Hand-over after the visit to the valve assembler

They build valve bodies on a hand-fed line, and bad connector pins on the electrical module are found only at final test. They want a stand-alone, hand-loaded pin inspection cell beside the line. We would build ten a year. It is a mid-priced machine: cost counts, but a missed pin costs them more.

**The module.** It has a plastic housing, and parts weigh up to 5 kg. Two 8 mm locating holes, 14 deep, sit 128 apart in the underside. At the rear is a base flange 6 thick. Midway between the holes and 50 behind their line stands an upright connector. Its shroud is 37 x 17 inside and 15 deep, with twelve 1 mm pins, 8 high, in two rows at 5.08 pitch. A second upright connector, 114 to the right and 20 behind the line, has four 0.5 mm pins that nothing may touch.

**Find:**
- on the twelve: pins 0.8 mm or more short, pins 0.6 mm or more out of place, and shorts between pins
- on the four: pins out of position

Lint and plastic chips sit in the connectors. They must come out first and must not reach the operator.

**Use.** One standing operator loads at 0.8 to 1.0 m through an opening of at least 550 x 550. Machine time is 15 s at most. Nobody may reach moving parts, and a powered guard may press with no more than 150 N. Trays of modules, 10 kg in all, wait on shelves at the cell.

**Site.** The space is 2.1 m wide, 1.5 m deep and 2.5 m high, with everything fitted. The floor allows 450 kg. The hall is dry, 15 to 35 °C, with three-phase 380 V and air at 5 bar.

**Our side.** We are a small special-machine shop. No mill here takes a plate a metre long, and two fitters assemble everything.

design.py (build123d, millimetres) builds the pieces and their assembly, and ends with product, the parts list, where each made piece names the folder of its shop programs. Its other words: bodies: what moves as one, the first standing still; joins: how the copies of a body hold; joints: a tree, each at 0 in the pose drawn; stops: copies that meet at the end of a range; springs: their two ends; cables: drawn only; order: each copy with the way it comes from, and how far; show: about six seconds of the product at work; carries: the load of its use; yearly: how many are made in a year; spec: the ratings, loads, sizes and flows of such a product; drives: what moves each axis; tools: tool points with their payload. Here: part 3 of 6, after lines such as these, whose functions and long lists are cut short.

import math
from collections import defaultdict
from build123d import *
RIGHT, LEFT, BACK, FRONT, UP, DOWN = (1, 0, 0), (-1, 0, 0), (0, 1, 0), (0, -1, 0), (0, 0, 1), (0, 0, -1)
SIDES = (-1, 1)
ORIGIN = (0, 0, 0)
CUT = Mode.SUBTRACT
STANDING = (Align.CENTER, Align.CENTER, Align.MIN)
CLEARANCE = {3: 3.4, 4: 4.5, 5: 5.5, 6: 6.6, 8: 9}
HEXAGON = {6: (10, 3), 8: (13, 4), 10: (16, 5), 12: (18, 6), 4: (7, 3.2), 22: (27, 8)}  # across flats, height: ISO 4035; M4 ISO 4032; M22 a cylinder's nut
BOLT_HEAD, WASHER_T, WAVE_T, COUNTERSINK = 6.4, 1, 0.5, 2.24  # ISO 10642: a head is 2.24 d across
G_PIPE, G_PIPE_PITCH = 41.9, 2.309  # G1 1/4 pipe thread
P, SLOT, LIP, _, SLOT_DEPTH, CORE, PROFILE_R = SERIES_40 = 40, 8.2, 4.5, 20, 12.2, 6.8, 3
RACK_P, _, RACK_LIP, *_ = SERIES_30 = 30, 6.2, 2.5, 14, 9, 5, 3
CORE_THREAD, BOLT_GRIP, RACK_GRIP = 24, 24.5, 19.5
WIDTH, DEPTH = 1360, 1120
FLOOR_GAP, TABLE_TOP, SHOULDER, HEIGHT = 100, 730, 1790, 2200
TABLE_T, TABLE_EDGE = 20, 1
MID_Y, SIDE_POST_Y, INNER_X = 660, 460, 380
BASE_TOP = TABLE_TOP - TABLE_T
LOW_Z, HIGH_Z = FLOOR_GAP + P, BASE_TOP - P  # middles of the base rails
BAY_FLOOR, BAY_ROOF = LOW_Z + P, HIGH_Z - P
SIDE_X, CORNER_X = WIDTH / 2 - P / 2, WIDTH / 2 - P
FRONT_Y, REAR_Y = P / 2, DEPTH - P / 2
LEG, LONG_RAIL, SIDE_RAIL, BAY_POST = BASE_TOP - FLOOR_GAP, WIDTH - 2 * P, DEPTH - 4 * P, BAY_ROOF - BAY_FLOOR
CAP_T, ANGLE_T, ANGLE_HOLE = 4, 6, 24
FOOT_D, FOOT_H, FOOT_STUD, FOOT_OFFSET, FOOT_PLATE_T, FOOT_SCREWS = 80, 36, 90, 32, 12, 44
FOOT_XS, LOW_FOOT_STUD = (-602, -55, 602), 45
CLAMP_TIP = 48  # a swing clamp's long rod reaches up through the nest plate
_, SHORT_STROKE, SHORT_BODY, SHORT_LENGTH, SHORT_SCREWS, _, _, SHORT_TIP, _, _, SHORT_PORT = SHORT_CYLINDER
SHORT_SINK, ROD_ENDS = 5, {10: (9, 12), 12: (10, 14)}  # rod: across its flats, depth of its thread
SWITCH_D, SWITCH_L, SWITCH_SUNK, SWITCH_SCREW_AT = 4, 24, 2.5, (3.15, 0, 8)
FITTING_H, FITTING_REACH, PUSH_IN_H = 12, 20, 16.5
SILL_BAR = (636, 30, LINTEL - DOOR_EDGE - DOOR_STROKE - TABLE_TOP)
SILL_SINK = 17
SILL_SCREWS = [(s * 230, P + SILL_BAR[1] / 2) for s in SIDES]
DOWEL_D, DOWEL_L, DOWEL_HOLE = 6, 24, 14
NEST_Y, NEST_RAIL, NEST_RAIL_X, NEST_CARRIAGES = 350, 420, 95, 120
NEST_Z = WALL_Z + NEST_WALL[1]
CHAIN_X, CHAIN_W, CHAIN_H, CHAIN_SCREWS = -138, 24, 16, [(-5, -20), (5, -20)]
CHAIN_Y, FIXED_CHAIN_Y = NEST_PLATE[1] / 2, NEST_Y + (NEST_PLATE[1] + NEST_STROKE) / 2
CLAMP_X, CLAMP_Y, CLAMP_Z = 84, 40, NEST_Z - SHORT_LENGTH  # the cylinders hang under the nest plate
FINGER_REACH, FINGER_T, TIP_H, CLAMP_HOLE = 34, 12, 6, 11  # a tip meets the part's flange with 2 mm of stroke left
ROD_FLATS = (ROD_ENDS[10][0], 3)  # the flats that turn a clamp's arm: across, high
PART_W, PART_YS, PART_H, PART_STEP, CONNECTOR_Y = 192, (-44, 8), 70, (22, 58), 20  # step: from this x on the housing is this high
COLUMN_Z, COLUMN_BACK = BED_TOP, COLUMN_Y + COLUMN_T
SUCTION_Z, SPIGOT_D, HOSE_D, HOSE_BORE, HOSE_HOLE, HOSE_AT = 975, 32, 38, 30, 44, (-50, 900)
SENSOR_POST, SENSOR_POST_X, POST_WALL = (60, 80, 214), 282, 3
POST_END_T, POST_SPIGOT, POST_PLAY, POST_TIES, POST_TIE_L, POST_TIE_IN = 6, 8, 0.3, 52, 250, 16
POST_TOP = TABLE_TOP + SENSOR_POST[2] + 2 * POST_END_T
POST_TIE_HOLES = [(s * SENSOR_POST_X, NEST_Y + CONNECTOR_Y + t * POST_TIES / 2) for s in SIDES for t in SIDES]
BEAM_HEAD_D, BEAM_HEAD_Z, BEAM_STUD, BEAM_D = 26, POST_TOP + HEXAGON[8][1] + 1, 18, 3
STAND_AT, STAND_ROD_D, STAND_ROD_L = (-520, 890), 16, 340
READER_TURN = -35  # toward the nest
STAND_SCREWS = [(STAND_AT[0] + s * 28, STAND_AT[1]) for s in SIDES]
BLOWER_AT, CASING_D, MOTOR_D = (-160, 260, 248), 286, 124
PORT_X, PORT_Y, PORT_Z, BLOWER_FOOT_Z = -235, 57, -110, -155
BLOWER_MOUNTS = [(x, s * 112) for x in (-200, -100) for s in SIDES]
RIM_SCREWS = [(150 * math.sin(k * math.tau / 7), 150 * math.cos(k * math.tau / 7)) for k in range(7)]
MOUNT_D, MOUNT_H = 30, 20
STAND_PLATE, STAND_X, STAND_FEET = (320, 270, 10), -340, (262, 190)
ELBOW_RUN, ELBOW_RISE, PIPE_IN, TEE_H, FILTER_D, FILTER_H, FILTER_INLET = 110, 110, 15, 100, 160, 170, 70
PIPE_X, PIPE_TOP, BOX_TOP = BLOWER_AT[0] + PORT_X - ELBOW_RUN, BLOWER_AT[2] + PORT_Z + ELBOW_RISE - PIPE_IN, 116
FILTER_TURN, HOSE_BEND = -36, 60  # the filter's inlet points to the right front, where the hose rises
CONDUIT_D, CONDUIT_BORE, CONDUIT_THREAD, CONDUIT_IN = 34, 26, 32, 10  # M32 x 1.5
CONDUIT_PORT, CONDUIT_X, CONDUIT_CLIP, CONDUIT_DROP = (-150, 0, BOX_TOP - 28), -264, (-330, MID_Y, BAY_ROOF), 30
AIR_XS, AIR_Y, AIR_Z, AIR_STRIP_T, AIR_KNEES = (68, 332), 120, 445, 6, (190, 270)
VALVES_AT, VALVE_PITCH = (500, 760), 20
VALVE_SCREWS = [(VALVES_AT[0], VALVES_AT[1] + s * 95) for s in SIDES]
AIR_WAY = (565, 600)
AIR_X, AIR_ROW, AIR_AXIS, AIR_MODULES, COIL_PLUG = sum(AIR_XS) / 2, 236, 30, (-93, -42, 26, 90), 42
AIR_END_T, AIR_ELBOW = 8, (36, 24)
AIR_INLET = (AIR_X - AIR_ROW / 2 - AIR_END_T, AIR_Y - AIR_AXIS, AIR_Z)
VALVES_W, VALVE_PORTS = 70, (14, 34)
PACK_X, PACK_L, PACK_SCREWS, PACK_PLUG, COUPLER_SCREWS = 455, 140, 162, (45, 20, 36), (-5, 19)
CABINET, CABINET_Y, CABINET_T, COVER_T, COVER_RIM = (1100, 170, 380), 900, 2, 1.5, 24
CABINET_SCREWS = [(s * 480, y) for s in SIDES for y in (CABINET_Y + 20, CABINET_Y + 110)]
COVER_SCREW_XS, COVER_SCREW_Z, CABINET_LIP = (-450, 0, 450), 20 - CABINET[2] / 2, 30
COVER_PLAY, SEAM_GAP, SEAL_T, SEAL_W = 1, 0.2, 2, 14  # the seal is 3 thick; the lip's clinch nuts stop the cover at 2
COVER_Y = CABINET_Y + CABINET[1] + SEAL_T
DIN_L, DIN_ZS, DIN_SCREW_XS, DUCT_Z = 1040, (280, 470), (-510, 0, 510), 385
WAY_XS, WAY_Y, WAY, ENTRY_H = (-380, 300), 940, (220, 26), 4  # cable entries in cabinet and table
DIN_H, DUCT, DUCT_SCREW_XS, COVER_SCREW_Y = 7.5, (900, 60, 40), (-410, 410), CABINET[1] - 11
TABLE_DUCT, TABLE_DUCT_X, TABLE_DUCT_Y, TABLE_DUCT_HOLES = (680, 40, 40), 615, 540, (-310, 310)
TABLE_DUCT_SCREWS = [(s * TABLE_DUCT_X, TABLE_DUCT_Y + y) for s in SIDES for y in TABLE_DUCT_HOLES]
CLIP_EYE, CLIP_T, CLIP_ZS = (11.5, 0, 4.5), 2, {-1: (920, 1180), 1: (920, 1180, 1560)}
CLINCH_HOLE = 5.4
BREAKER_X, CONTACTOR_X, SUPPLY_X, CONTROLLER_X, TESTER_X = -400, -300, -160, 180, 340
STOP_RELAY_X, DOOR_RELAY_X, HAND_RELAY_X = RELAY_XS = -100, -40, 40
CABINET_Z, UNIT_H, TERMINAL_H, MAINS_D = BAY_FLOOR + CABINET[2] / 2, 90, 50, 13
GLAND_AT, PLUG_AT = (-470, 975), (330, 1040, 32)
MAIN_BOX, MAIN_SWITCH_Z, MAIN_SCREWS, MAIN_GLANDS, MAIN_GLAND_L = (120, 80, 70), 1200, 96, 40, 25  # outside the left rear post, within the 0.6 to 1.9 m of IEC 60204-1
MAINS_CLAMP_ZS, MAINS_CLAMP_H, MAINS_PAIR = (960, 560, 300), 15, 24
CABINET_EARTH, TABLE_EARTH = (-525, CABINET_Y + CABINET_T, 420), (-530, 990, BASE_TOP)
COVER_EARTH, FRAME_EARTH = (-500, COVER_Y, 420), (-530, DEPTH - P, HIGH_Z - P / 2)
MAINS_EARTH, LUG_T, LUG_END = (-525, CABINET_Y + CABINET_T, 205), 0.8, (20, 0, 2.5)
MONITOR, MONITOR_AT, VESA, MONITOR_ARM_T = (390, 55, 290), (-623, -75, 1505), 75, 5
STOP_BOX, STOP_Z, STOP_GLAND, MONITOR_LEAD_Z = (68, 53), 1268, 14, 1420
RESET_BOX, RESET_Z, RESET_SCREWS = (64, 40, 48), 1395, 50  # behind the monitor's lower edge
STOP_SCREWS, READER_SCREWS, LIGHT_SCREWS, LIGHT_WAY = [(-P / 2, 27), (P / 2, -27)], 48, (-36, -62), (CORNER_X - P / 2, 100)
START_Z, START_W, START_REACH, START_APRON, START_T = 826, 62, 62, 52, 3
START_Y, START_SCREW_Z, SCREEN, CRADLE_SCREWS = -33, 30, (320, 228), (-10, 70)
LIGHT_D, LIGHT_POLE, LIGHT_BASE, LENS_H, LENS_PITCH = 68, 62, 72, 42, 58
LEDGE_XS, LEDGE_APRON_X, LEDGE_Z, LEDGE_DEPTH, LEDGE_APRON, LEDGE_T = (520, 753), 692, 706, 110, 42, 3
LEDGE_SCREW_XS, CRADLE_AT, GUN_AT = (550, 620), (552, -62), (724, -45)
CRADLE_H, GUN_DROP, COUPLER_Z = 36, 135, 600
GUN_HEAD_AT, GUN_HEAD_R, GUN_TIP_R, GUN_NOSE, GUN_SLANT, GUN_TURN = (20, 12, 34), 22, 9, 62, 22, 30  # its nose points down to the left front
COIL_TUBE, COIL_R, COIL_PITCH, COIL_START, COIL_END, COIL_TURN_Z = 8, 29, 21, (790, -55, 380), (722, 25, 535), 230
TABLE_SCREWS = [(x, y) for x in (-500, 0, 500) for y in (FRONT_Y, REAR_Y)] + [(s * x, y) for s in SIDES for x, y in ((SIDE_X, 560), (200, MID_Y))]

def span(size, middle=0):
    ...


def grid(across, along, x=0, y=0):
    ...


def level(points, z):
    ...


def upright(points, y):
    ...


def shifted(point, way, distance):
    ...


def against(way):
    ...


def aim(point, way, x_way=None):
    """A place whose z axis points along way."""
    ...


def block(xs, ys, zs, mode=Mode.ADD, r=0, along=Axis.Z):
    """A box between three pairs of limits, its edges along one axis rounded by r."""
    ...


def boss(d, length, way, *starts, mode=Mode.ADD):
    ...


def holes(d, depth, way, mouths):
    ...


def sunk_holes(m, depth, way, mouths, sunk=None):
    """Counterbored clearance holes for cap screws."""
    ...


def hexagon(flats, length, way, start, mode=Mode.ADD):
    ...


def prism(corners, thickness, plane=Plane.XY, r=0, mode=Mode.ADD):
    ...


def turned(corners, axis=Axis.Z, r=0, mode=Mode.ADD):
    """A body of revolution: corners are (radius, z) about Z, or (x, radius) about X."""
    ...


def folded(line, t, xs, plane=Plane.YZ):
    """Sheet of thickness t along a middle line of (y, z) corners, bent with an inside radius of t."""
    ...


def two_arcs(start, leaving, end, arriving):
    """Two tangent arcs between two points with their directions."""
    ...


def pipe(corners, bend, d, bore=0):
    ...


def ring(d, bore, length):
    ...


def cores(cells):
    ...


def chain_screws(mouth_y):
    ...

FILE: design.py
# ---------------------------------------------------------------- blower: its shaft is the x axis, the casing parts at x = 0


def make_blower_housing():
    r, motor = CASING_D / 2, MOTOR_D / 2
    with BuildPart() as housing:
        turned([(0, 0), (0, r), (-42, r - 2), (-60, r - 24), (-60, motor), (-175, motor), (-175, motor + 10), (-228, motor + 10), (-245, motor - 6), (-245, 0)], Axis.X, r=3)
        with Locations(*[Rot(k * 10, 0, 0) for k in range(36)]):
            block((-62, -12), span(3), (r - 30, r + 3))  # casing ribs
        with Locations(*[Rot(k * 15, 0, 0) for k in range(3, 22)]):
            block((-172, -68), span(2.5), (motor - 2, motor + 9))  # motor fins
        block((-150, -70), span(80), (motor - 16, BOX_TOP - 10), r=6)  # terminal box and lid
        block((-153, -67), span(86), (BOX_TOP - 10, BOX_TOP), r=8)
        for s in SIDES:
            block((PORT_X, -40), span(76, s * PORT_Y), (BLOWER_FOOT_Z + 3, PORT_Z + 36), r=16, along=Axis.X)  # built-in silencers
        block((-220, -80), span(250), (BLOWER_FOOT_Z, BLOWER_FOOT_Z + 4), r=6)
        boss(18, 22, LEFT, *[(0, y, z) for y, z in RIM_SCREWS])
        turned([(0, 0), (0, r - 7), (-26, r - 7), (-38, r - 22), (-38, 100), (-26, 88), (-14, 88), (-14, 9), (-65, 9), (-65, 40), (-174, 40), (-174, 17.5), (-185, 17.5), (-185, 9), (-195, 9), (-195, motor + 4), (-226, motor + 4), (-241, motor - 9), (-241, 0)], Axis.X, mode=CUT)
        ports = [(PORT_X, s * PORT_Y, PORT_Z) for s in SIDES]
        holes(G_PIPE, PIPE_IN + 3, RIGHT, ports)
        holes(30, -PORT_X - 30, RIGHT, ports)
        holes(6, 5, RIGHT, [(-245, y, z) for y in range(-30, 31, 10) for z in range(-30, 31, 10)])  # fan grille
        holes(CLEARANCE[8], 4, UP, level(BLOWER_MOUNTS, BLOWER_FOOT_Z))
        holes(CONDUIT_THREAD, CONDUIT_IN + 2, RIGHT, [CONDUIT_PORT])
    return housing.part


def make_blower_cover():
    r = CASING_D / 2
    with BuildPart() as cover:
        turned([(0, 0), (0, r), (20, r - 2), (34, r - 20), (34, 96), (14, 76), (14, 34), (28, 28), (28, 0)], Axis.X, r=3)
        with Locations(*[Rot(k * 30, 0, 0) for k in range(12)]):
            block((10, 25), span(3), (26, 92))
        boss(18, 12, RIGHT, *[(0, y, z) for y, z in RIM_SCREWS])
        boss(10, 18, RIGHT, *[(0, y, z) for y, z in RIM_SCREWS])  # rim screws
        turned([(0, 0), (0, r - 7), (17, r - 8), (28, r - 23), (28, 100), (16, 88), (3, 88), (3, 17.5), (21, 17.5), (21, 0)], Axis.X, mode=CUT)
    return cover.part


def make_blower_impeller():
    with BuildPart() as impeller:
        turned([(20, 0), (20, 7.5), (-2, 7.5), (-2, 92), (-7, 108), (-12, 92), (-12, 7.5), (-80, 7.5), (-80, 39.6), (-160, 39.6), (-160, 7.5), (-222, 7.5), (-222, 0)], Axis.X)
        with Locations(*[Rot(k * 9, 0, 0) for k in range(40)]):
            block((-22, 8), span(2), (90, 124))
        with Locations(*[Rot(k * 45, 0, 0) for k in range(8)]):
            block((-220, -200), span(2), (5, 56))  # cooling fan
    return impeller.part


def make_blower_bearing():
    return ring(35, 15.04, 11)  # 6202


def make_blower_plate():
    with BuildPart() as plate:
        block(span(STAND_PLATE[0]), span(STAND_PLATE[1]), (0, STAND_PLATE[2]), r=8)
        holes(12, STAND_PLATE[2], UP, level(grid(*STAND_FEET), 0))
        holes(8, STAND_PLATE[2], UP, [(x + BLOWER_AT[0] - STAND_X, y, 0) for x, y in BLOWER_MOUNTS])
    return plate.part


def make_blower_mount():
    with BuildPart() as mount:
        boss(MOUNT_D, MOUNT_H, UP, ORIGIN)
        boss(8, 10, DOWN, ORIGIN)
        holes(8, 9, DOWN, [(0, 0, MOUNT_H)])
    return mount.part


def make_pipe_elbow():
    with BuildPart() as elbow:
        pipe([(PIPE_IN, 0, 0), (-ELBOW_RUN, 0, 0), (-ELBOW_RUN, 0, ELBOW_RISE)], 34, G_PIPE, 35)
        with Locations(aim((36 - ELBOW_RUN, 0, 0), RIGHT), (-ELBOW_RUN, 0, 36)):
            add(ring(52, 38, 14))
    return elbow.part


def make_outlet_silencer():
    with BuildPart() as silencer:
        turned([(0, 0), (25, 0), (25, 20), (29, 26), (29, 240), (26, 246), (0, 246)])
        holes(G_PIPE, 243, UP, [ORIGIN])
        holes(6, 3, DOWN, [(x, y, 246) for x in (-11, 0, 11) for y in (-11, 0, 11)])
    return silencer.part


def make_relief_valve():
    with BuildPart() as tee:
        boss(52, TEE_H, UP, ORIGIN)
        boss(G_PIPE, PIPE_IN, UP, (0, 0, TEE_H))
        boss(46, 56, BACK, (0, 0, TEE_H / 2))
        hexagon(50, 12, BACK, (0, 50, TEE_H / 2))
        boss(48, 56, BACK, (0, 62, TEE_H / 2))
        Hole(17.5)
        holes(G_PIPE, PIPE_IN + 3, UP, [ORIGIN])
    return tee.part


def make_filter_canister():
    r = FILTER_D / 2
    with BuildPart() as canister:
        turned([(0, 0), (28, 0), (28, 20), (r - 6, 20), (r - 2, 26), (r - 2, FILTER_H - 16), (r + 2, FILTER_H - 16), (r + 2, FILTER_H - 6), (r - 10, FILTER_H), (0, FILTER_H)])
        boss(SPIGOT_D, r + 30, RIGHT, (0, 0, FILTER_INLET))
        with Locations(*[Rot(0, 0, k * 120) for k in range(3)]):
            block((r - 4, r + 5), span(12), (FILTER_H - 60, FILTER_H - 4))  # lid clips
        holes(FILTER_D - 8, FILTER_H - 34, UP, [(0, 0, 27)])
        holes(G_PIPE, 28, UP, [ORIGIN])
        holes(SPIGOT_D - 4, r + 30, RIGHT, [(0, 0, FILTER_INLET)])
    return canister.part


def make_filter_cartridge():
    """Pleated paper round a slotted core, drawn as a slotted sleeve."""
    with BuildPart() as cartridge:
        turned([(45, 27), (60, 27), (60, FILTER_H - 7), (45, FILTER_H - 7)])
        with PolarLocations(0, 24):
            block((40, 62), span(3), (37, FILTER_H - 17), CUT)
    return cartridge.part


def make_suction_hose():
    inlet, way, run_z = (PIPE_X, BLOWER_AT[1] + PORT_Y, PIPE_TOP + TEE_H + FILTER_INLET), tuple(Vector(RIGHT).rotate(Axis.Z, FILTER_TURN)), BAY_ROOF - 32
    cuff, riser = (shifted(inlet, way, FILTER_D / 2 + reach) for reach in (5, HOSE_BEND + 32))
    with BuildPart() as hose:
        pipe([cuff, riser, (*riser[:2], run_z), (*HOSE_AT, run_z), (*HOSE_AT, SUCTION_Z), (0, COLUMN_BACK + 95, SUCTION_Z), (0, COLUMN_BACK + 5, SUCTION_Z)], HOSE_BEND, HOSE_D, HOSE_BORE)
    return hose.part


def conduit_way():
    """From the terminal box up behind the top rail, under the suction hose and through the clip toward the cabinet."""
    x, y, z = (a + b for a, b in zip(BLOWER_AT, CONDUIT_PORT))
    knee, low, high = x - CONDUIT_D, BAY_ROOF - 76, BAY_ROOF - CONDUIT_DROP
    return [(x, y, z), (knee, y, z), (knee, y, z + 44), (CONDUIT_X, y, z + 112), (CONDUIT_X, y, low), (CONDUIT_X, MID_Y - 170, low), (CONDUIT_CLIP[0], MID_Y - 50, high), (CONDUIT_CLIP[0], CABINET_Y - 100, high)]


def make_motor_conduit():
    way = conduit_way()
    with BuildPart() as conduit:  # its corrugations are left off
        pipe(way, [28, 28, 70, 50, 80, 80], CONDUIT_D, CONDUIT_BORE)
        with Locations(aim(way[0], RIGHT)):
            add(ring(CONDUIT_THREAD, CONDUIT_BORE - 2, CONDUIT_IN))
    return conduit.part


def make_conduit_clip():
    with BuildPart() as clip:
        block(span(CONDUIT_D + 6), span(20), (0, CONDUIT_DROP + 9), r=3, along=Axis.Y)
        holes(CONDUIT_D, 20, BACK, [(0, -10, CONDUIT_DROP)])
        sunk_holes(5, CONDUIT_DROP, DOWN, [(0, 0, CONDUIT_DROP)], CONDUIT_DROP - 6)
    return clip.part


# ---------------------------------------------------------------- air


def make_air_unit_bracket():
    t = AIR_STRIP_T
    with BuildPart() as strip:
        folded([(t / 2, FLOOR_GAP + 5 - LOW_Z), (t / 2, AIR_KNEES[0] - LOW_Z), (AIR_Y - P + t / 2, AIR_KNEES[1] - LOW_Z), (AIR_Y - P + t / 2, AIR_Z + 30 - LOW_Z)], t, span(P))
        holes(CLEARANCE[6], t, BACK, [(0, 0, z) for z in cores(2)])
        holes(5, t, BACK, [(0, AIR_Y - P, z) for z in span(P, AIR_Z - LOW_Z)])
        holes(CLEARANCE[6], t, BACK, [(0, AIR_Y - P, AIR_KNEES[1] + 5 * t - LOW_Z)])  # kept clear of the bend
    return strip.part


def make_air_unit():
    """Shut-off valve, filter regulator, soft-start and dump valve, and pressure switch in one row."""
    ears, regulator = AIR_XS[1] - AIR_XS[0], AIR_MODULES[1]
    with BuildPart() as unit:
        block(span(ears + 18), (-3, 0), span(54), r=4, along=Axis.Y)
        block(span(AIR_ROW), (-AIR_AXIS - 18, -3), span(36))
        for x in AIR_MODULES:
            block(span(50, x), (-AIR_AXIS - 27, -3), span(2 * AIR_AXIS), r=6)
        with Locations((regulator, -AIR_AXIS, -AIR_AXIS)):
            boss(40, 78, DOWN, ORIGIN)  # bowl and drain
            boss(14, 94, DOWN, ORIGIN)
        boss(20, 24, DOWN, *[(x, -AIR_AXIS, -AIR_AXIS) for x in AIR_MODULES[::2]])  # exhaust silencers
        boss(38, 16, FRONT, (regulator, -AIR_AXIS - 27, -4))  # gauge
        holes(32, 2, BACK, [(regulator, -AIR_AXIS - 43, -4)])
        holes(CLEARANCE[5], 3, FRONT, upright(grid(ears, P), 0))
    return unit.part


def make_air_unit_knob():
    with BuildPart() as knob:
        turned([(0, 0), (19, 0), (19, 8), (24, 10), (23, 48), (19, 52), (0, 52)])
        with PolarLocations(25, 10):
            holes(6, 36, UP, [(0, 0, 16)])
    return knob.part


def make_air_unit_coil():
    with BuildPart() as coil:
        block(span(36), span(32), (0, 26), r=4)
        boss(16, COIL_PLUG, UP, ORIGIN)
    return coil.part


def make_air_unit_end():
    with BuildPart() as plate:
        block(span(AIR_END_T), (-AIR_AXIS - 27, -3), span(2 * AIR_AXIS), r=4, along=Axis.X)
    return plate.part


def make_air_unit_elbow():
    reach, rise = AIR_ELBOW
    with BuildPart() as elbow:
        hexagon(17, 8, LEFT, ORIGIN)
        boss(13, reach, LEFT, ORIGIN)
        boss(18, rise + 9, UP, (-reach, 0, -9))
    return elbow.part


def make_valve_terminal():
    with BuildPart() as terminal:
        block(span(50), span(210), (0, 8), r=4)
        block(span(VALVES_W), span(168), (0, 46), r=3)
        for k in range(6):
            block((-VALVES_W / 2, VALVES_W / 2 + 20), span(VALVE_PITCH - 2, (k - 2.5) * VALVE_PITCH), (46, 78), r=2)
            boss(12, 6, LEFT, *[(-VALVES_W / 2, (k - 2.5) * VALVE_PITCH, z) for z in VALVE_PORTS])
        block(span(54), (64, 80), (46, 86), r=3)  # multipole plug
        holes(CLEARANCE[6], 8, UP, [(0, y - VALVES_AT[1], 0) for _, y in VALVE_SCREWS])
    return terminal.part


def make_air_coupler():
    with BuildPart() as coupler:
        block((0, 30), span(30), (-20, 26), r=3, along=Axis.X)
        holes(COIL_TUBE, 8, UP, [(15, 0, -20)])
        holes(CLEARANCE[4], 30, RIGHT, [(0, 0, z) for z in COUPLER_SCREWS])
    return coupler.part


def make_blow_gun():
    grip = [(-22, 0, 12, 12), (-36, -1, 18, 15), (-70, -3, 20, 16), (-104, -9, 28, 16), (-122, -7, 22, 13)]  # z, middle, half length, half width
    with BuildPart() as head:
        with BuildSketch(Plane.XZ):
            with BuildLine():
                CenterArc((0, 0), GUN_HEAD_R, -90, 90)
                Spline((GUN_HEAD_R, 0), (15, 0.5 * GUN_NOSE), (GUN_TIP_R, GUN_NOSE), tangents=((0, 1), (-0.1, 1)))
                CenterArc((0, GUN_NOSE), GUN_TIP_R, 0, 90)
                Line((0, GUN_NOSE + GUN_TIP_R), (0, -GUN_HEAD_R))
            make_face()
        revolve(axis=Axis.Z)
        holes(5, 12, DOWN, [(0, 0, GUN_NOSE + GUN_TIP_R)])  # nozzle
    with BuildPart() as gun:
        for z, x, long, wide in grip:
            with BuildSketch(Plane.XY.offset(z)), Locations((x, 0)):
                Ellipse(long, wide)
        loft()
        turned([(0, 20), (11, 20), (13, 8), (20, 3), (20, 0), (16, 0), (16, -6), (11.5, -9), (11.5, -30), (7, -116), (7, -GUN_DROP), (0, -GUN_DROP)])  # collar, neck and air inlet
        with Locations(Pos(GUN_HEAD_AT) * Rot(0, 0, GUN_TURN) * Rot(0, -90 - GUN_SLANT, 0)):
            add(head.part)
        prism([(-12, -28), (-24, -28), (-32, -78), (-12, -78)], 12, Plane.XZ.offset(-6), r=3)  # trigger
        holes(COIL_TUBE, 8, UP, [(0, 0, -GUN_DROP)])
    return gun.part


def make_coiled_hose():
    """From the gun, down one leg of a hanging loop and up the other to the coupler."""
    start, end, up = Vector(COIL_START), Vector(COIL_END), Vector(UP)
    chord = Vector(end.X - start.X, end.Y - start.Y, 0)
    across, radius, fall = chord.normalized(), chord.length / 2, start.Z - COIL_TURN_Z
    length = fall + math.pi * radius + end.Z - COIL_TURN_Z

    def coil(run):
        phase, turn = run * math.tau / COIL_PITCH, min(max((run - fall) / radius, 0), math.pi)
        outward = across * -math.cos(turn) - up * math.sin(turn)
        middle = start + chord / 2 + outward * radius + up * (abs(run - fall - turn * radius) - fall)
        return middle + (outward * math.cos(phase) + across.cross(up) * math.sin(phase)) * COIL_R

    runs = [k * COIL_PITCH / 2 for k in range(int(2 * length / COIL_PITCH))]
    gun, coupler = Vector(*GUN_AT, LEDGE_Z - GUN_DROP), Vector(WIDTH / 2 + 15, FRONT_Y, COUPLER_Z - 20)
    stations = [(gun - up * 4, -up), *[(coil(run), (coil(run + 0.01) - coil(run)).normalized()) for run in runs], (coupler - up * 4, up)]
    with BuildPart() as hose:
        with BuildLine() as path:
            Line(gun + up * 8, stations[0][0])
            for first, second in zip(stations, stations[1:]):
                two_arcs(*first, *second)
            Line(stations[-1][0], coupler + up * 8)
        with BuildSketch(Plane(gun + up * 8)):
            Circle(COIL_TUBE / 2)
            Circle(2.5, mode=CUT)
        sweep(path=path.wire())
    return hose.part


def make_power_pack():
    with BuildPart() as pack:
        block(span(PACK_L), span(70), (0, 62), r=6, along=Axis.X)
        block(span(180), span(P), (0, 2), r=4)
        holes(CLEARANCE[5], 2, UP, [(x, 0, 0) for x in span(PACK_SCREWS)])
    return pack.part


def make_power_pack_plug():
    length, y, z = PACK_PLUG
    with BuildPart() as plug:
        block((0, length - 15), span(26, -y), span(24, z), r=4, along=Axis.X)
        boss(12, length, RIGHT, (0, -y, z))
    return plug.part


# ---------------------------------------------------------------- cabinet


def tray(width, height, rim, t, lip=0):
    """A sheet in the xz plane, its outside at y = 0, with rims bent toward +y. With a lip it has a fourth rim below, turned up at its edge."""
    floor = t / 2 - height / 2
    lower = [(rim - t / 2, lip - height / 2), (rim - t / 2, floor), (t / 2, floor)] if lip else [(t / 2, floor + t / 2)]
    folded([*lower, (t / 2, -floor), (rim, -floor)], t, span(width - 5 * t))
    folded([(t / 2 - width / 2, rim), (t / 2 - width / 2, t / 2), (width / 2 - t / 2, t / 2), (width / 2 - t / 2, rim)], t, span(height - 5 * t), Plane.XY)


def make_cabinet():
    (width, depth, height), t = CABINET, CABINET_T
    inside = [(x, z - CABINET_Z) for x in DIN_SCREW_XS for z in DIN_ZS] + [(x, DUCT_Z - CABINET_Z) for x in DUCT_SCREW_XS]
    with BuildPart() as box:
        tray(width, height, depth, t, CABINET_LIP)
        for s in SIDES:  # the rims meet at the corners, which are welded shut with their reliefs; the beads are left off
            block(span(width - 2 * (t + SEAM_GAP)), (2.5 * t, depth if s > 0 else depth - 2.5 * t), (s * (height / 2 - t), s * height / 2))
            block((s * (width / 2 - t), s * width / 2), (2.5 * t, depth), span(height - 2 * (t + SEAM_GAP)))
        holes(4, t, BACK, upright(inside + [(x, z - CABINET_Z) for x, _, z in (MAINS_EARTH, CABINET_EARTH)], 0))
        holes(CLINCH_HOLE, t, DOWN, [(x, COVER_SCREW_Y, height / 2) for x in COVER_SCREW_XS])
        holes(CLINCH_HOLE, t, FRONT, [(x, depth, COVER_SCREW_Z) for x in COVER_SCREW_XS])
        holes(CLEARANCE[6], t, UP, [(x, y - CABINET_Y, -height / 2) for x, y in CABINET_SCREWS])
        holes(20.5, t, UP, [(GLAND_AT[0], GLAND_AT[1] - CABINET_Y, -height / 2)])
        for x in WAY_XS:
            block(span(WAY[0], x), span(WAY[1], WAY_Y - CABINET_Y), (height / 2 - t, height / 2), CUT, r=8)
    return box.part


def make_cabinet_cover():
    width, height = CABINET[0] + 2 * (COVER_T + COVER_PLAY), CABINET[2] + 2 * COVER_T
    with BuildPart() as cover:
        tray(width, height, COVER_RIM, COVER_T)
        holes(4, COVER_T, BACK, [(-COVER_EARTH[0], 0, COVER_EARTH[2] - CABINET_Z)])
        holes(5, COVER_T, DOWN, [(x, COVER_Y + COVER_T - CABINET_Y - COVER_SCREW_Y, height / 2) for x in COVER_SCREW_XS])
        holes(5, COVER_T, BACK, [(x, 0, COVER_SCREW_Z) for x in COVER_SCREW_XS])
    return cover.part


def make_cover_seal():
    width, _, height = CABINET
    with BuildPart() as seal:  # drawn as squeezed
        block(span(width), (0, SEAL_T), span(height))
        chamfer(seal.faces().sort_by(Axis.Y)[-1].edges(), 1)
        block(span(width - 2 * SEAL_W), (0, SEAL_T), span(height - 2 * SEAL_W), CUT)
    return seal.part


def make_cable_entry(t, side):
    """A membrane plate that snaps into the slot of a wall t thick; each lead pierces it and is gripped, and the rest stays shut."""
    with BuildPart() as entry:
        block(span(WAY[0] + 6), span(WAY[1] + 6), (-t - 1.5, ENTRY_H), r=11)
        block(span(WAY[0] + 8), span(WAY[1] + 8), (-t, 0), CUT)
        block(span(WAY[0]), span(WAY[1]), (-t, 0), r=8)
        block(span(WAY[0] - 3), span(WAY[1] - 3), (-t - 1.5, 0), CUT, r=6.5)
        for x, d in ENTRIES[side]:
            holes(d, ENTRY_H, UP, [(x, 0, 0)])
    return entry.part


def make_mains_gland():
    with BuildPart() as gland:
        turned([(0, 10), (10, 10), (10, 0), (11, 0), (11, -20), (8, -25), (0, -25)])
        hexagon(24, 5, DOWN, ORIGIN)
        Hole(MAINS_D / 2)
    return gland.part


def make_panel_nut(m):
    with BuildPart() as nut:
        hexagon(m + 6, 5, UP, ORIGIN)
        Hole(m / 2)
    return nut.part

def make_main_switch_box():
    height, width, depth = MAIN_BOX
    with BuildPart() as box:
        block(span(height), span(width), (0, depth), r=6)
        sunk_holes(5, depth, DOWN, [(x, 0, depth) for x in span(MAIN_SCREWS)], depth - 10)
        for y in span(MAIN_GLANDS):
            hexagon(24, 5, LEFT, (-height / 2, y, MAINS_CLAMP_H))
            boss(22, MAIN_GLAND_L, LEFT, (-height / 2, y, MAINS_CLAMP_H))
    return box.part


def make_main_switch_handle():
    with BuildPart() as handle:
        boss(50, 10, UP, ORIGIN)
        block(span(56), span(12), (10, 30), r=5)
    return handle.part


def make_mains_clamp():
    with BuildPart() as clamp:
        block(span(20), span(MAINS_PAIR + 18), (0, MAINS_CLAMP_H), r=2)
        for y in span(MAINS_PAIR):
            block(span(20), span(MAINS_D, y), (-MAINS_D, MAINS_D), CUT, r=6, along=Axis.X)
        Hole(CLEARANCE[5] / 2)
    return clamp.part


def make_earth_lug():
    reach, _, height = LUG_END
    with BuildPart() as lug:
        block((-4.5, reach - 8), span(9), (0, LUG_T), r=4)
        boss(2 * height, 10, LEFT, LUG_END)
        Hole(2.15)
    return lug.part


def make_lock_washer():
    return ring(14, 4.3, WASHER_T)  # teeth left off


def make_mounting_rail():
    half = [(0, 13.5), (DIN_H - 1, 13.5), (DIN_H - 1, 17.5), (DIN_H, 17.5), (DIN_H, 12.5), (1, 12.5)]  # EN 60715, 35 x 7.5
    with BuildPart() as rail:
        prism(half + [(y, -z) for y, z in reversed(half)], DIN_L, Plane.YZ.offset(-DIN_L / 2))
        holes(CLEARANCE[5], 1, BACK, [(x, 0, 0) for x in DIN_SCREW_XS])
    return rail.part


def make_rail_unit(width, height, depth, poles):
    """A device that clips on the 35 mm rail, with a row of terminals above and below."""
    with BuildPart() as unit:
        block(span(width), (-3, 58), span(height))
        block(span(width), (58, depth), span(height / 2))
        block(span(width), (-1, 0), span(35), CUT)
        block(span(width), (-3, -1), span(34), CUT)
        holes(4, 4, FRONT, [((k + 0.5) * width / poles - width / 2, 58, z) for k in range(poles) for z in span(0.75 * height)])
    return unit.part


def make_duct(size, screw_xs):
    """Body and lid as one piece, with holes where the lid comes off for the screws"""
    length, depth, height = size
    with BuildPart() as duct:
        block(span(length), (0, depth), span(height))
        block(span(length), (2, depth - 2), span(height - 3), CUT)
        with GridLocations(20, 1, length // 20 - 1, 1):
            block(span(10), (12, depth - 6), span(height), CUT)
        holes(CLEARANCE[5], 2, BACK, [(x, 0, 0) for x in screw_xs])
        holes(14, 2, FRONT, [(x, depth, 0) for x in screw_xs])
    return duct.part


def make_cable_clip(d):
    eye = shifted(CLIP_EYE, FRONT, 6)
    with BuildPart() as clip:
        block((-7, CLIP_EYE[0]), span(12), (0, CLIP_T))
        boss(2 * CLIP_EYE[2] - 0.2, 12, BACK, eye)
        holes(d, 12, BACK, [eye])
        holes(CLEARANCE[5], CLIP_T, UP, [ORIGIN])
    return clip.part


# ---------------------------------------------------------------- front fittings


def make_monitor_arm():
    t, reach, middle = MONITOR_ARM_T, -MONITOR_AT[1], MONITOR_AT[0] + WIDTH / 2
    with BuildPart() as arm:
        folded([(2 - P, -t / 2), (reach - t / 2, -t / 2), (reach - t / 2, middle + 55)], t, span(110))
        holes(CLEARANCE[6], t, DOWN, [(x, -P / 2, 0) for x in span(VESA)])
        holes(CLEARANCE[4], t, FRONT, upright(grid(VESA, VESA, 0, middle), reach))  # VESA 75
    return arm.part


def make_monitor_housing():
    width, depth, height = MONITOR
    with BuildPart() as housing:
        block(span(width), (-depth, -30), span(height), r=10, along=Axis.Y)
        chamfer(housing.faces().sort_by(Axis.Y)[0].edges(), 4)
        block(span(width - 40), (-30, 0), span(height - 40), r=10, along=Axis.Y)
        block(span(SCREEN[0] + 3), (-depth, 6 - depth), span(SCREEN[1] + 3), CUT)
        with GridLocations(12, 1, 20, 1):
            block(span(4), (-2, 0), (70, 105), CUT)  # vents
        holes(4, 11, FRONT, upright(grid(VESA, VESA), 0))
    return housing.part


def make_monitor_screen():
    with BuildPart() as screen:
        block(span(SCREEN[0]), (4 - MONITOR[1], 6 - MONITOR[1]), span(SCREEN[1]))
    return screen.part


def make_card_reader():
    with BuildPart() as reader:
        block((-34, 22), (-25, 0), span(64), r=5, along=Axis.Y)
        holes(24, 1, BACK, [(-6, -25, 0)])
        sunk_holes(4, 25, BACK, [(0, -25, z) for z in span(READER_SCREWS)], 15)
    return reader.part


def make_emergency_stop_box():
    side, depth = STOP_BOX
    with BuildPart() as box:
        block(span(side), (-depth, 0), span(side), r=6, along=Axis.Y)
        chamfer(box.faces().sort_by(Axis.Y)[0].edges(), 1.5)
        sunk_holes(4, depth, BACK, upright(STOP_SCREWS + [(-x, z) for x, z in STOP_SCREWS], -depth), depth - 10)
        hexagon(15, 4, DOWN, (0, -depth / 2, -side / 2))  # cable gland
        boss(13, STOP_GLAND, DOWN, (0, -depth / 2, -side / 2))
    return box.part


def make_emergency_stop_button():
    with BuildPart() as button:
        turned([(0, 0), (14.5, 0), (14.5, 11), (11, 11), (11, 20), (20, 22), (20, 32), (14, 37), (0, 39)])
    return button.part


def make_reset_box():
    height, width, depth = RESET_BOX
    with BuildPart() as box:
        block(span(height), span(width), (0, depth), r=4)
        sunk_holes(4, depth, DOWN, [(x, 0, depth) for x in span(RESET_SCREWS)], depth - 10)
    return box.part


def make_reset_button():
    with BuildPart() as button:
        turned([(0, 0), (14.5, 0), (14.5, 10), (11.5, 10), (11.5, 9), (0, 9)])
    return button.part


def make_start_bracket():
    t = START_T
    with BuildPart() as bracket:
        folded([(-t / 2, START_SCREW_Z + 14), (-t / 2, -t / 2), (t / 2 - START_REACH, -t / 2), (t / 2 - START_REACH, -START_APRON)], t, span(START_W))
        holes(CLEARANCE[5], t, FRONT, [(x, 0, START_SCREW_Z) for x in cores(2)])
        holes(30.5, t, DOWN, [(0, START_Y, 0)])  # 30 mm push button hole
    return bracket.part


def make_start_button():
    with BuildPart() as button:
        block(span(58), span(44), (0, 66), r=12, along=Axis.Y)  # guard
        block(span(50), span(44), (16, 62), CUT, r=9, along=Axis.Y)
        for s in SIDES:
            block(span(11, s * 16), span(30), (10, 42), r=4, along=Axis.Y)  # the finger breaks a beam between these
        boss(30, 26, DOWN, ORIGIN)
    return button.part


def make_stack_light_base():
    r = LIGHT_D / 2
    with BuildPart() as base:
        turned([(0, CAP_T), (19, CAP_T), (19, 14), (12.5, 22), (12.5, LIGHT_POLE), (r - 6, LIGHT_POLE + 2), (r, LIGHT_POLE + 10), (r, LIGHT_POLE + LIGHT_BASE), (0, LIGHT_POLE + LIGHT_BASE)])
        prism([(0, CAP_T), (0, 10), (-72, 10), (-72, 0), (-22, 0), (-22, CAP_T)], 24, Plane.XZ.offset(-12))
        sunk_holes(4, 10, DOWN, [(x, 0, 10) for x in LIGHT_SCREWS])
    return base.part


def make_stack_light_lens():
    with BuildPart() as lens:
        add(ring(LIGHT_D, LIGHT_D - 6, LENS_H))
        with PolarLocations(LIGHT_D / 2 + 0.8, 24):
            Hole(1.5)
    return lens.part


def make_stack_light_ring():
    with BuildPart() as collar:
        Cylinder(LIGHT_D / 2, LENS_PITCH - LENS_H, align=STANDING)
        chamfer(collar.edges().filter_by(GeomType.CIRCLE), 1)
    return collar.part


def make_ledge():
    t, beyond = LEDGE_T, (LEDGE_APRON_X, LEDGE_XS[1])
    with BuildPart() as ledge:
        folded([(-t / 2, -70), (-t / 2, -t / 2), (t / 2 - LEDGE_DEPTH, -t / 2), (t / 2 - LEDGE_DEPTH, -LEDGE_APRON)], t, (0, LEDGE_XS[1] - LEDGE_XS[0]))
        with Locations((-LEDGE_XS[0], 0, 0)):
            block(beyond, (-8, 0), (-70, 0), CUT)
            block(beyond, (-LEDGE_DEPTH, 2 * GUN_AT[1] + 8), (-70, 0), CUT)
            holes(34, t, DOWN, [(*GUN_AT, 0)])  # the gun drops in here, and leaves through the throat only when lifted
            block((GUN_AT[0], LEDGE_XS[1]), span(26, GUN_AT[1]), (-t, 0), CUT)
            holes(CLEARANCE[5], t, FRONT, [(x, 0, HIGH_Z - P / 2 - LEDGE_Z) for x in LEDGE_SCREW_XS])
            holes(CLEARANCE[4], t, DOWN, [(CRADLE_AT[0] + x, CRADLE_AT[1], 0) for x in CRADLE_SCREWS])
    return ledge.part


def make_reader_cradle():
    with BuildPart() as cradle:
        prism([(-96, 0), (96, 0), (92, 42), (74, 62), (40, 46), (-60, 44), (-94, 54)], 84, Plane.XZ.offset(-42), r=6)
        block((-88, 84), span(72), (CRADLE_H, 70), CUT, r=8)
        holes(4, 12, UP, [(x, 0, 0) for x in CRADLE_SCREWS])
    return cradle.part


def make_hand_reader_grip():
    rows = [(-84, 17, 17, 22), (-68, 20, 15, 18), (-30, 32, 15, 17), (0, 43, 18, 20), (20, 50, 23, 27)]  # x, middle, half height, half width
    with BuildPart() as grip:
        for x, z, high, wide in rows:
            with BuildSketch(Plane.YZ.offset(x)), Locations((0, z)):
                Ellipse(wide, high)
        loft()
        prism([(20, 66), (20, 42), (52, 12), (62, 20)], 68, Plane.XZ.offset(-34), r=3)
        add(make_hand_reader_head(), mode=CUT)
        block((14, 20), span(68), (44, 64))
        for s in SIDES:
            block((14, 26), (s * 31, s * 34), (44, 58))
    return grip.part


def make_hand_reader_head():
    with BuildPart() as head:
        prism([(20, 24), (44, 0), (82, 0), (80, 44), (44, 86), (20, 80)], 62, Plane.XZ.offset(-31), r=6)
    return head.part


def make_mains_plug():
    with BuildPart() as plug:  # IEC 60309, 16 A, five poles
        turned([(0, 0), (13, 0), (16, 30), (27, 50), (27, 90), (32, 92), (32, 102), (28, 102), (28, 138), (0, 138)])
        holes(50, 34, DOWN, [(0, 0, 138)])
        with PolarLocations(13, 5):
            boss(5, 30, UP, (0, 0, 104))
    return plug.part


# ---------------------------------------------------------------- places and steps of assembly

PLACES = defaultdict(list)  # piece: where its copies stand
GROUPS = {}  # what is built aside: its steps
BARS = []  # the frame profiles, which take their slot nuts before they are built in
JOINS = []


def at(piece, *places):
    """Adds copies of a piece and gives their names."""
    first = len(PLACES[piece]) + 1
    PLACES[piece] += places
    return [f"{piece}-{first + k}" for k in range(len(places))]


def unit(place, *pieces):
    return [name for piece in pieces for name in at(piece, place)]


def put(names, way=UP, travel=60):
    return {"put": list(names), "from": way, "travel": travel}


def group(name, *steps):
    GROUPS[name] = list(steps)
    return ["@" + name]


def members(*steps):
    return [copy for step in steps for name in step["put"] for copy in (members(*GROUPS[name[1:]]) if name[0] == "@" else [name])]


def in_order(steps):
    """The groups that these steps use, each after the groups inside it."""
    names = [name[1:] for step in steps for name in step["put"] if name[0] == "@"]
    return [entry for name in names for entry in (*in_order(GROUPS[name]), {"group": name, "steps": GROUPS[name]})]


def joined(names, other, how):
    JOINS.extend([name, other, how] for name in names)
    return names


def screws(m, length, way, seats, kind="Cap"):
    return put(at(f"{kind} screw M{m}x{length}", *[aim(seat, way) for seat in seats]), way, length + 18)


def dowels(way, mouths, *holders):
    """A round and a relieved dowel, pressed half way into one holder or two."""
    first, second = (shifted(mouth, way, -DOWEL_L / 2) for mouth in mouths)
    pair = joined(at("Dowel 6x24", aim(first, way)), holders[0], "press")
    return put(pair + joined(at("Relieved dowel 6x24", aim(second, way, shifted(second, first, -1))), holders[-1], "press"), way)


def bar(piece, start, way, length, cells=1, x_way=None, screwed=(0, 1)):
    """A profile with a connector screw started in each core of its screwed ends: the heads slide into the next profile's slot."""
    place = aim(start, way, x_way)
    m, lip, screw = (6, RACK_LIP, 20) if piece.startswith("Rack") else (8, LIP, 25)
    steps = [put(at(piece, place))]
    for end in screwed:
        seats = [(place * Pos(x, 0, length + lip if end else -lip)).position for x in cores(cells)]
        steps.append(screws(m, screw, way if end else against(way), seats, "Button"))
    copy = steps[0]["put"][0]
    BARS.append((copy, place.inverse(), way, length, cells))
    return group(f"prepared {copy}", *steps)


def host(point):
    """The profile that a point lies in: its name, direction and length, and the way toward its middle."""
    for copy, inverse, way, length, cells in BARS:
        x, y, z = (inverse * Pos(point)).position
        if abs(x) < cells * P / 2 and abs(y) < P / 2 and 0 < z < length:
            return copy, way, length, way if z < length / 2 else against(way)


def slot_screws(m, length, way, points, grip, kind="Cap"):
    """Screws through a piece, grip thick, into slot nuts under these points of a profile's face."""
    for point in points:
        seat = shifted(point, way, -LIP)
        copy, along, travel, inward = host(seat)
        steps = GROUPS[f"prepared {copy}"]
        if not steps[-1]["put"][0].startswith("Slot nut"):
            steps.append(put([], along, travel + 20))
        steps[-1]["put"] += at(f"Slot nut M{m}", aim(seat, way, inward))
    return screws(m, length, way, [shifted(point, way, grip) for point in points], kind)


def strips(length, along, starts, way=FRONT):
    names = [joined(at(f"Slot strip {length:.0f}", aim(start, way, along)), host(shifted(shifted(start, along, 1), way, -1))[0], "snap") for start in starts]
    return put(sum(names, []), way, 12)


def glazed(name, middle, way):
    place = aim(middle, way, RIGHT if way == FRONT else BACK)
    sheet = at(f"{name} pane", place)
    return group(f"edged {sheet[0]}", put(sheet), {"put": at(f"{name} gasket", place), "in_place": "wound"})  # a cut length, pushed on round the edge


def feet(points, under, kind="Foot"):
    names = []
    for x, y in points:
        foot = unit(Pos(x, y, 0), f"{kind} base", f"{kind} stud")
        names += group(f"locked {foot[1]}", put(foot), put(at("Lock nut M12", Pos(x, y, under - HEXAGON[12][1])), UP, FOOT_STUD))
    return [put([name], DOWN, FOOT_STUD) for name in names]


def cap(piece, point, way, x_way=None):
    return put(joined(at(piece, aim(point, way, x_way)), host(shifted(point, way, -1))[0], "press"), way, 20)


def each(groups, way=UP, travel=60):
    return [put(names, way, travel) for names in groups]


PORTS, SWITCHES, LUGS = {}, {}, []  # where tubes and leads begin: (point, direction)
EYES = {}  # a clip's screw hole: the middle of its eye


def earthed(point, way, along):
    """A contact washer and a lug, which a nut or a screw of their own then clamps."""
    place = aim(shifted(point, way, WASHER_T), way, along)
    LUGS.append((tuple((place * Pos(LUG_END)).position), along))
    return put(at("Lock washer", aim(point, way)), way, 20), put(at("Earth lug", place), way, 20)


def studs(sheet, t, way, points, piece="Clinch stud"):
    """Self-clinching studs, pressed in from outside; points lie on the sheet's inner face."""
    return put(joined(at(piece, *[aim(shifted(point, way, -t), way) for point in points]), sheet, "press"), against(way), 20)


def nuts(way, points, grip):
    return put(at("Nut M4", *[aim(shifted(point, way, grip), way) for point in points]), way, 80)


def clip(piece, point, way, toward):
    place = aim(point, way, toward)
    EYES[point] = tuple((place * Pos(CLIP_EYE)).position)
    return at(piece, place)


def entries(wall, z):
    plates = [at(f"{side} {wall} entry", Pos(x, WAY_Y, z))[0] for side, x in zip(("Left", "Right"), WAY_XS)]
    return put(joined(plates, f"{wall.title()}-1", "snap"), UP, 30)


def fittings(name, piece, ports, way, out):
    PORTS.setdefault(name, []).extend((shifted(shifted(port, way, FITTING_H), out, FITTING_REACH), out) for port in ports)
    return put(at(piece, *[aim(port, way, out) for port in ports]), way, 10)


def switches(name, points, way, along, travel):
    """Position sensors slide into a cylinder's groove, where a set screw holds each."""
    SWITCHES[name] = [(shifted(point, way, 1), way) for point in points]
    places = [aim(shifted(point, way, -SWITCH_SUNK), along, way) for point in points]
    fitted = [group(f"{name} sensor {k + 1}", put(at("Cylinder switch", place)), screws(2, 5, way, [(place * Pos(SWITCH_SCREW_AT)).position], "Set")) for k, place in enumerate(places)]
    return each(fitted, along, travel)


def base_steps():
    inner, heights = P - WIDTH / 2, (LOW_Z, HIGH_Z)

    def side(s):
        rails = [bar("Side rail", (s * SIDE_X, 2 * P, z), BACK, SIDE_RAIL, 2) for z in heights]
        return group("left base side" if s < 0 else "right base side", *each(rails), put(bar("Bay post", (s * SIDE_X, SIDE_POST_Y, BAY_FLOOR), UP, BAY_POST), FRONT, SIDE_POST_Y))

    def long_rails(y):
        return [bar("Long rail", (inner, y, z), RIGHT, LONG_RAIL, 2) for z in heights]

    plates = [(x, y, way) for x in FOOT_XS for y, way in ((FRONT_Y, 1), (REAR_Y, -1))] + [(x, MID_Y, -1) for x in FOOT_XS[::2]]
    return [
        *each(side(s) for s in SIDES),
        *each(long_rails(MID_Y), BACK, DEPTH - MID_Y),
        *each((bar("Cabinet rail", (inner, y, BAY_FLOOR - P / 2), RIGHT, LONG_RAIL) for _, y in CABINET_SCREWS[:2]), BACK, 200),
        *each((bar("Leg", (s * SIDE_X, y, FLOOR_GAP), UP, LEG, 2, way, ()) for s in SIDES for y, way in ((P, BACK), (DEPTH - P, FRONT))), UP, LEG + 10),
        put(group("base front", *each(long_rails(FRONT_Y)), put(bar("Bay post", (0, FRONT_Y, BAY_FLOOR), UP, BAY_POST), RIGHT, WIDTH / 2)), UP, LEG + 10),
        *each(long_rails(REAR_Y), UP, LEG + 10),
        *each((bar("Inner post", (s * INNER_X, 1.5 * P, FLOOR_GAP), UP, LEG, 1, BACK, ()) for s in SIDES), BACK),
        slot_screws(8, 35, BACK, [(s * INNER_X, P, z) for s in SIDES for z in (LOW_Z + P / 2, HIGH_Z - P / 2)], BOLT_GRIP),
        *[cap("Post cap", (s * SIDE_X, y, FLOOR_GAP), DOWN, BACK) for s in SIDES for y in (P, DEPTH - P)],
        *[cap("Rail cap", (s * INNER_X, 1.5 * P, FLOOR_GAP), DOWN) for s in SIDES],
        put(at("Foot plate", *[aim((x, y, FLOOR_GAP - FOOT_PLATE_T), UP, (way, 0, 0)) for x, y, way in plates]), DOWN, 20),
        slot_screws(8, 22, DOWN, [(u, y, FLOOR_GAP) for x, y, _ in plates for u in span(FOOT_SCREWS, x)], FOOT_PLATE_T),
        *feet([(x, y + way * FOOT_OFFSET) for x, y, way in plates], FLOOR_GAP - FOOT_PLATE_T),
    ]


def blower_steps():
    x, y, z = BLOWER_AT
    top = z + BLOWER_FOOT_Z - MOUNT_H
    mounts = [(x + u, y + v) for u, v in BLOWER_MOUNTS]
    bearings = at("Blower bearing", *[aim((x + u, y, z), RIGHT) for u in (-185, 10)])
    stand = group(
        "blower on its stand",
        put(at("Blower plate", Pos(STAND_X, y, top - STAND_PLATE[2]))),
        *feet(grid(*STAND_FEET, STAND_X, y), top - STAND_PLATE[2], "Low foot"),
        put(at("Blower mount", *[Pos(*p, top) for p in mounts])),
        put(unit(Pos(BLOWER_AT), "Blower housing", "Blower cover", "Blower impeller") + bearings, UP, 100),
        screws(8, 12, UP, level(mounts, top + MOUNT_H + 4)),
        put(at("Pipe elbow", *[Pos(x + PORT_X, y + s * PORT_Y, z + PORT_Z) for s in SIDES]), LEFT, 20),
        put(at("Outlet silencer", Pos(PIPE_X, y - PORT_Y, PIPE_TOP)) + at("Relief valve", Pos(PIPE_X, y + PORT_Y, PIPE_TOP))),
        put(unit(Location((PIPE_X, y + PORT_Y, PIPE_TOP + TEE_H), (0, 0, FILTER_TURN)), "Filter canister", "Filter cartridge")),
    )
    return [
        put(stand, UP, TABLE_TOP),
        put(at("Conduit clip", aim(CONDUIT_CLIP, DOWN)), DOWN),
        slot_screws(5, 16, DOWN, [CONDUIT_CLIP], 6) | {"travel": 60},
        {"put": joined(at("Motor conduit", Location()), "Conduit clip-1", "clamp"), "in_place": "threaded"},
    ]


def air_steps():
    tops = [Pos(AIR_X + x, AIR_Y - AIR_AXIS, AIR_Z + AIR_AXIS) for x in AIR_MODULES]
    ends = at("Air unit end", *[Pos(x, AIR_Y, AIR_Z) for x in span(AIR_ROW + AIR_END_T, AIR_X)]) + at("Air unit elbow", Pos(AIR_INLET))
    return [
        put(at("Air unit bracket", *[Pos(x, P, LOW_Z) for x in AIR_XS]), BACK),
        slot_screws(6, 16, BACK, [(x, P, LOW_Z + z) for x in AIR_XS for z in cores(2)], AIR_STRIP_T),
        put(at("Air unit", Pos(AIR_X, AIR_Y, AIR_Z)) + at("Air unit knob", *tops[:2]) + at("Air unit coil", *tops[2:]) + ends, FRONT, 10),
        screws(5, 8, FRONT, [(x, AIR_Y - 3, z) for x in AIR_XS for z in span(P, AIR_Z)]),
        put(at("Air coupler", *[Pos(WIDTH / 2, y, COUPLER_Z) for y in (FRONT_Y, REAR_Y)]), RIGHT),
        slot_screws(4, 40, RIGHT, [(WIDTH / 2, y, COUPLER_Z + z) for y in (FRONT_Y, REAR_Y) for z in COUPLER_SCREWS], 30),
        put(at("Power pack", Pos(PACK_X, MID_Y, BAY_FLOOR)) + at("Power pack plug", Pos(PACK_X + PACK_L / 2, MID_Y, BAY_FLOOR))),
        slot_screws(5, 12, UP, [(x, MID_Y, BAY_FLOOR) for x in span(PACK_SCREWS, PACK_X)], 2),
    ]


def cabinet_steps():
    wall, roof = CABINET_Y + CABINET_T, BAY_FLOOR + CABINET[2]
    devices = [("Circuit breaker", BREAKER_X), ("Contactor", CONTACTOR_X), ("Power supply", SUPPLY_X), ("Controller", CONTROLLER_X), ("Test module", TESTER_X)]
    devices += [("Safety relay", STOP_RELAY_X), ("Safety relay", DOOR_RELAY_X), ("Two hand relay", HAND_RELAY_X)]
    rims = [(x, CABINET_Y + COVER_SCREW_Y) for x in COVER_SCREW_XS]
    seats = [(x, wall + 1, z) for x in DIN_SCREW_XS for z in DIN_ZS] + [(x, wall + 2, DUCT_Z) for x in DUCT_SCREW_XS]
    lip = [(x, CABINET_Z + COVER_SCREW_Z) for x in COVER_SCREW_XS]
    clinched = [(DOWN, level(rims, roof - CABINET_T)), (BACK, upright(lip, CABINET_Y + CABINET[1]))]
    box = group(
        "wired cabinet",
        put(at("Cabinet", Pos(0, CABINET_Y, CABINET_Z))),
        studs("Cabinet-1", CABINET_T, BACK, [(x, wall, z) for x, _, z in seats]),
        studs("Cabinet-1", CABINET_T, BACK, [MAINS_EARTH, CABINET_EARTH], "Earth stud"),
        *[put(joined(at("Clinch nut", *[aim(point, way) for point in points]), "Cabinet-1", "press"), way, 10) for way, points in clinched],
        entries("cabinet", roof),
        put(at("Mains gland", Pos(*GLAND_AT, BAY_FLOOR)), DOWN),
        {"put": at("Gland nut", Pos(*GLAND_AT, BAY_FLOOR + CABINET_T)), "path": [(0, 0, 2 * CABINET_LIP), (0, CABINET[1], 0)]},
        *earthed(MAINS_EARTH, BACK, UP),
        *earthed(CABINET_EARTH, BACK, UP),
        nuts(BACK, [MAINS_EARTH, CABINET_EARTH], WASHER_T + LUG_T),
        put(at("Mounting rail", *[Pos(0, wall, z) for z in DIN_ZS]) + at("Wire duct", Pos(0, wall, DUCT_Z)), BACK, 200),
        put(at("Washer M4", *[aim(seat, BACK) for seat in seats]), BACK, 80),
        nuts(BACK, seats, WASHER_T),
        put(joined([at(name, Pos(x, wall + DIN_H, DIN_ZS[0]))[0] for name, x in devices], "Mounting rail-1", "snap"), BACK, 200),
        put(joined(at("Terminal row", *[Pos(x, wall + DIN_H, DIN_ZS[1]) for x in WAY_XS]), "Mounting rail-2", "snap"), BACK, 200),
    )
    cover = group(
        "earthed cover",
        put(at("Cabinet cover", aim((0, COVER_Y + COVER_T, CABINET_Z), UP, LEFT))),
        studs("Cabinet cover-1", COVER_T, FRONT, [COVER_EARTH], "Earth stud"),
        put(joined(at("Cover seal", Pos(0, COVER_Y - SEAL_T, CABINET_Z)), "Cabinet cover-1", "glue"), FRONT),
        *earthed(COVER_EARTH, FRONT, DOWN),
        nuts(FRONT, [COVER_EARTH], WASHER_T + LUG_T),
    )
    return [
        put(box, UP, LEG),
        slot_screws(6, 12, UP, level(CABINET_SCREWS, BAY_FLOOR), CABINET_T),
        *earthed(FRAME_EARTH, FRONT, RIGHT),
        slot_screws(4, 12, FRONT, [FRAME_EARTH], WASHER_T + LUG_T, "Earth"),
        put(cover, BACK, 80),
        screws(4, 6, UP, level(rims, roof + COVER_T), "Button"),
        screws(4, 6, BACK, upright(lip, COVER_Y + COVER_T), "Button"),
    ]


def table_steps():
    posts = [(s * SENSOR_POST_X, NEST_Y + CONNECTOR_Y) for s in SIDES]
    rod_z, reader_z, sill_seat = TABLE_TOP + 8, TABLE_TOP + STAND_ROD_L - 30, TABLE_TOP + SILL_BAR[2] - SILL_SINK
    reader = Location((*STAND_AT, reader_z), (0, 0, READER_TURN))
    table = group(
        "table with its posts",
        put(at("Table", Pos(0, 0, BASE_TOP))),
        *earthed(TABLE_EARTH, DOWN, RIGHT),
        screws(4, 12, DOWN, [shifted(TABLE_EARTH, DOWN, WASHER_T + LUG_T)], "Earth"),
        entries("table", TABLE_TOP),
        put(joined(at("Hose grommet", *map(Pos, level([HOSE_AT, AIR_WAY], TABLE_TOP))), "Table-1", "press"), UP, 30),
    )
    return [
        put(table),
        slot_screws(8, 30, UP, level(TABLE_SCREWS, BASE_TOP), TABLE_T, "Countersunk"),
        put(at("Tie rod", *map(Pos, level(POST_TIE_HOLES, TABLE_TOP - POST_TIE_IN + POST_TIE_L)))),
        put(at("Post end", *map(Pos, level(posts, TABLE_TOP))), UP, POST_TIE_L),
        put(at("Sensor post", *map(Pos, level(posts, TABLE_TOP + POST_END_T))), UP, POST_TIE_L),
        put(at("Post end", *[aim(point, DOWN) for point in level(posts, POST_TOP)])),
        put(at("Nut M6", *map(Pos, level(POST_TIE_HOLES, POST_TOP)))),
        *each(group(f"beam head {k + 1}", put(at("Beam sensor", aim((*p, BEAM_HEAD_Z), UP, way))), put(at("Lock nut M8", Pos(*p, POST_TOP)), DOWN)) for k, (p, way) in enumerate(zip(posts, (RIGHT, LEFT)))),
        put(at("Valve terminal", Pos(*VALVES_AT, TABLE_TOP)) + at("Stand foot", Pos(*STAND_AT, TABLE_TOP)) + at("Sill bar", Pos(0, SILL_SCREWS[0][1], TABLE_TOP))),
        screws(6, 20, UP, level(VALVE_SCREWS + STAND_SCREWS, rod_z)),
        put(at("Washer M6", *map(Pos, level(SILL_SCREWS, sill_seat)))),
        screws(6, 55, UP, level(SILL_SCREWS, sill_seat + WASHER_T)),
        put(at("Stand rod", Pos(*STAND_AT, rod_z)), UP, 80),
        put(at("Fixed code reader", reader), UP, 80),
        *[screws(5, 16, way, [shifted((*STAND_AT, z), way, STAND_ROD_D / 2 + 16)]) for z, way in ((TABLE_TOP + 45, FRONT), (reader_z, tuple(-reader.y_axis.direction)))],
        put(at("Table duct", *[aim((s * TABLE_DUCT_X, TABLE_DUCT_Y, TABLE_TOP), RIGHT, BACK) for s in SIDES]) + at("Chain end", Pos(CHAIN_X, FIXED_CHAIN_Y, TABLE_TOP))),
        put(at("Washer M4", *map(Pos, level(TABLE_DUCT_SCREWS, TABLE_TOP + 2)))),
        screws(4, 12, UP, level(TABLE_DUCT_SCREWS, TABLE_TOP + 2 + WASHER_T)) | {"travel": 60},
        screws(4, 12, UP, level(chain_screws(FIXED_CHAIN_Y), TABLE_TOP + 2), "Button"),
    ]


def clamp_steps(s, name):
    x, y, inward = s * CLAMP_X, NEST_Y + CLAMP_Y, (-s, 0, 0)
    place, arm_z = Pos(x, y, CLAMP_Z), NEST_Z + CLAMP_TIP + SHORT_STROKE - ROD_FLATS[1]
    body, rod = at("Clamp cylinder", place), at("Clamp rod", place * aim((0, 0, SHORT_STROKE), UP, BACK))
    arm = group(f"{name} arm", put(at("Clamp arm", aim((x, y, arm_z), UP, FRONT))), put(at("Clamp tip", Pos(x, y + FINGER_REACH, arm_z)), DOWN))
    moving = [put(arm), screws(6, 20, UP, [(x, y, arm_z + FINGER_T)], "Button")]
    BODIES[name] = rod + members(*moving)
    return [
        put(body + rod, DOWN, 90),
        screws(4, 60, DOWN, level(grid(SHORT_SCREWS, SHORT_SCREWS, x, y), CLAMP_Z + SHORT_SINK)),
        fittings(name, "Flow control M5", [(x, y - SHORT_BODY / 2, CLAMP_Z + z) for z in (SHORT_PORT, SHORT_LENGTH - SHORT_PORT)], FRONT, inward),
        *switches(name, [(x - s * SHORT_BODY / 2, y, CLAMP_Z + 20)], inward, DOWN, 60),
        *moving,
    ]
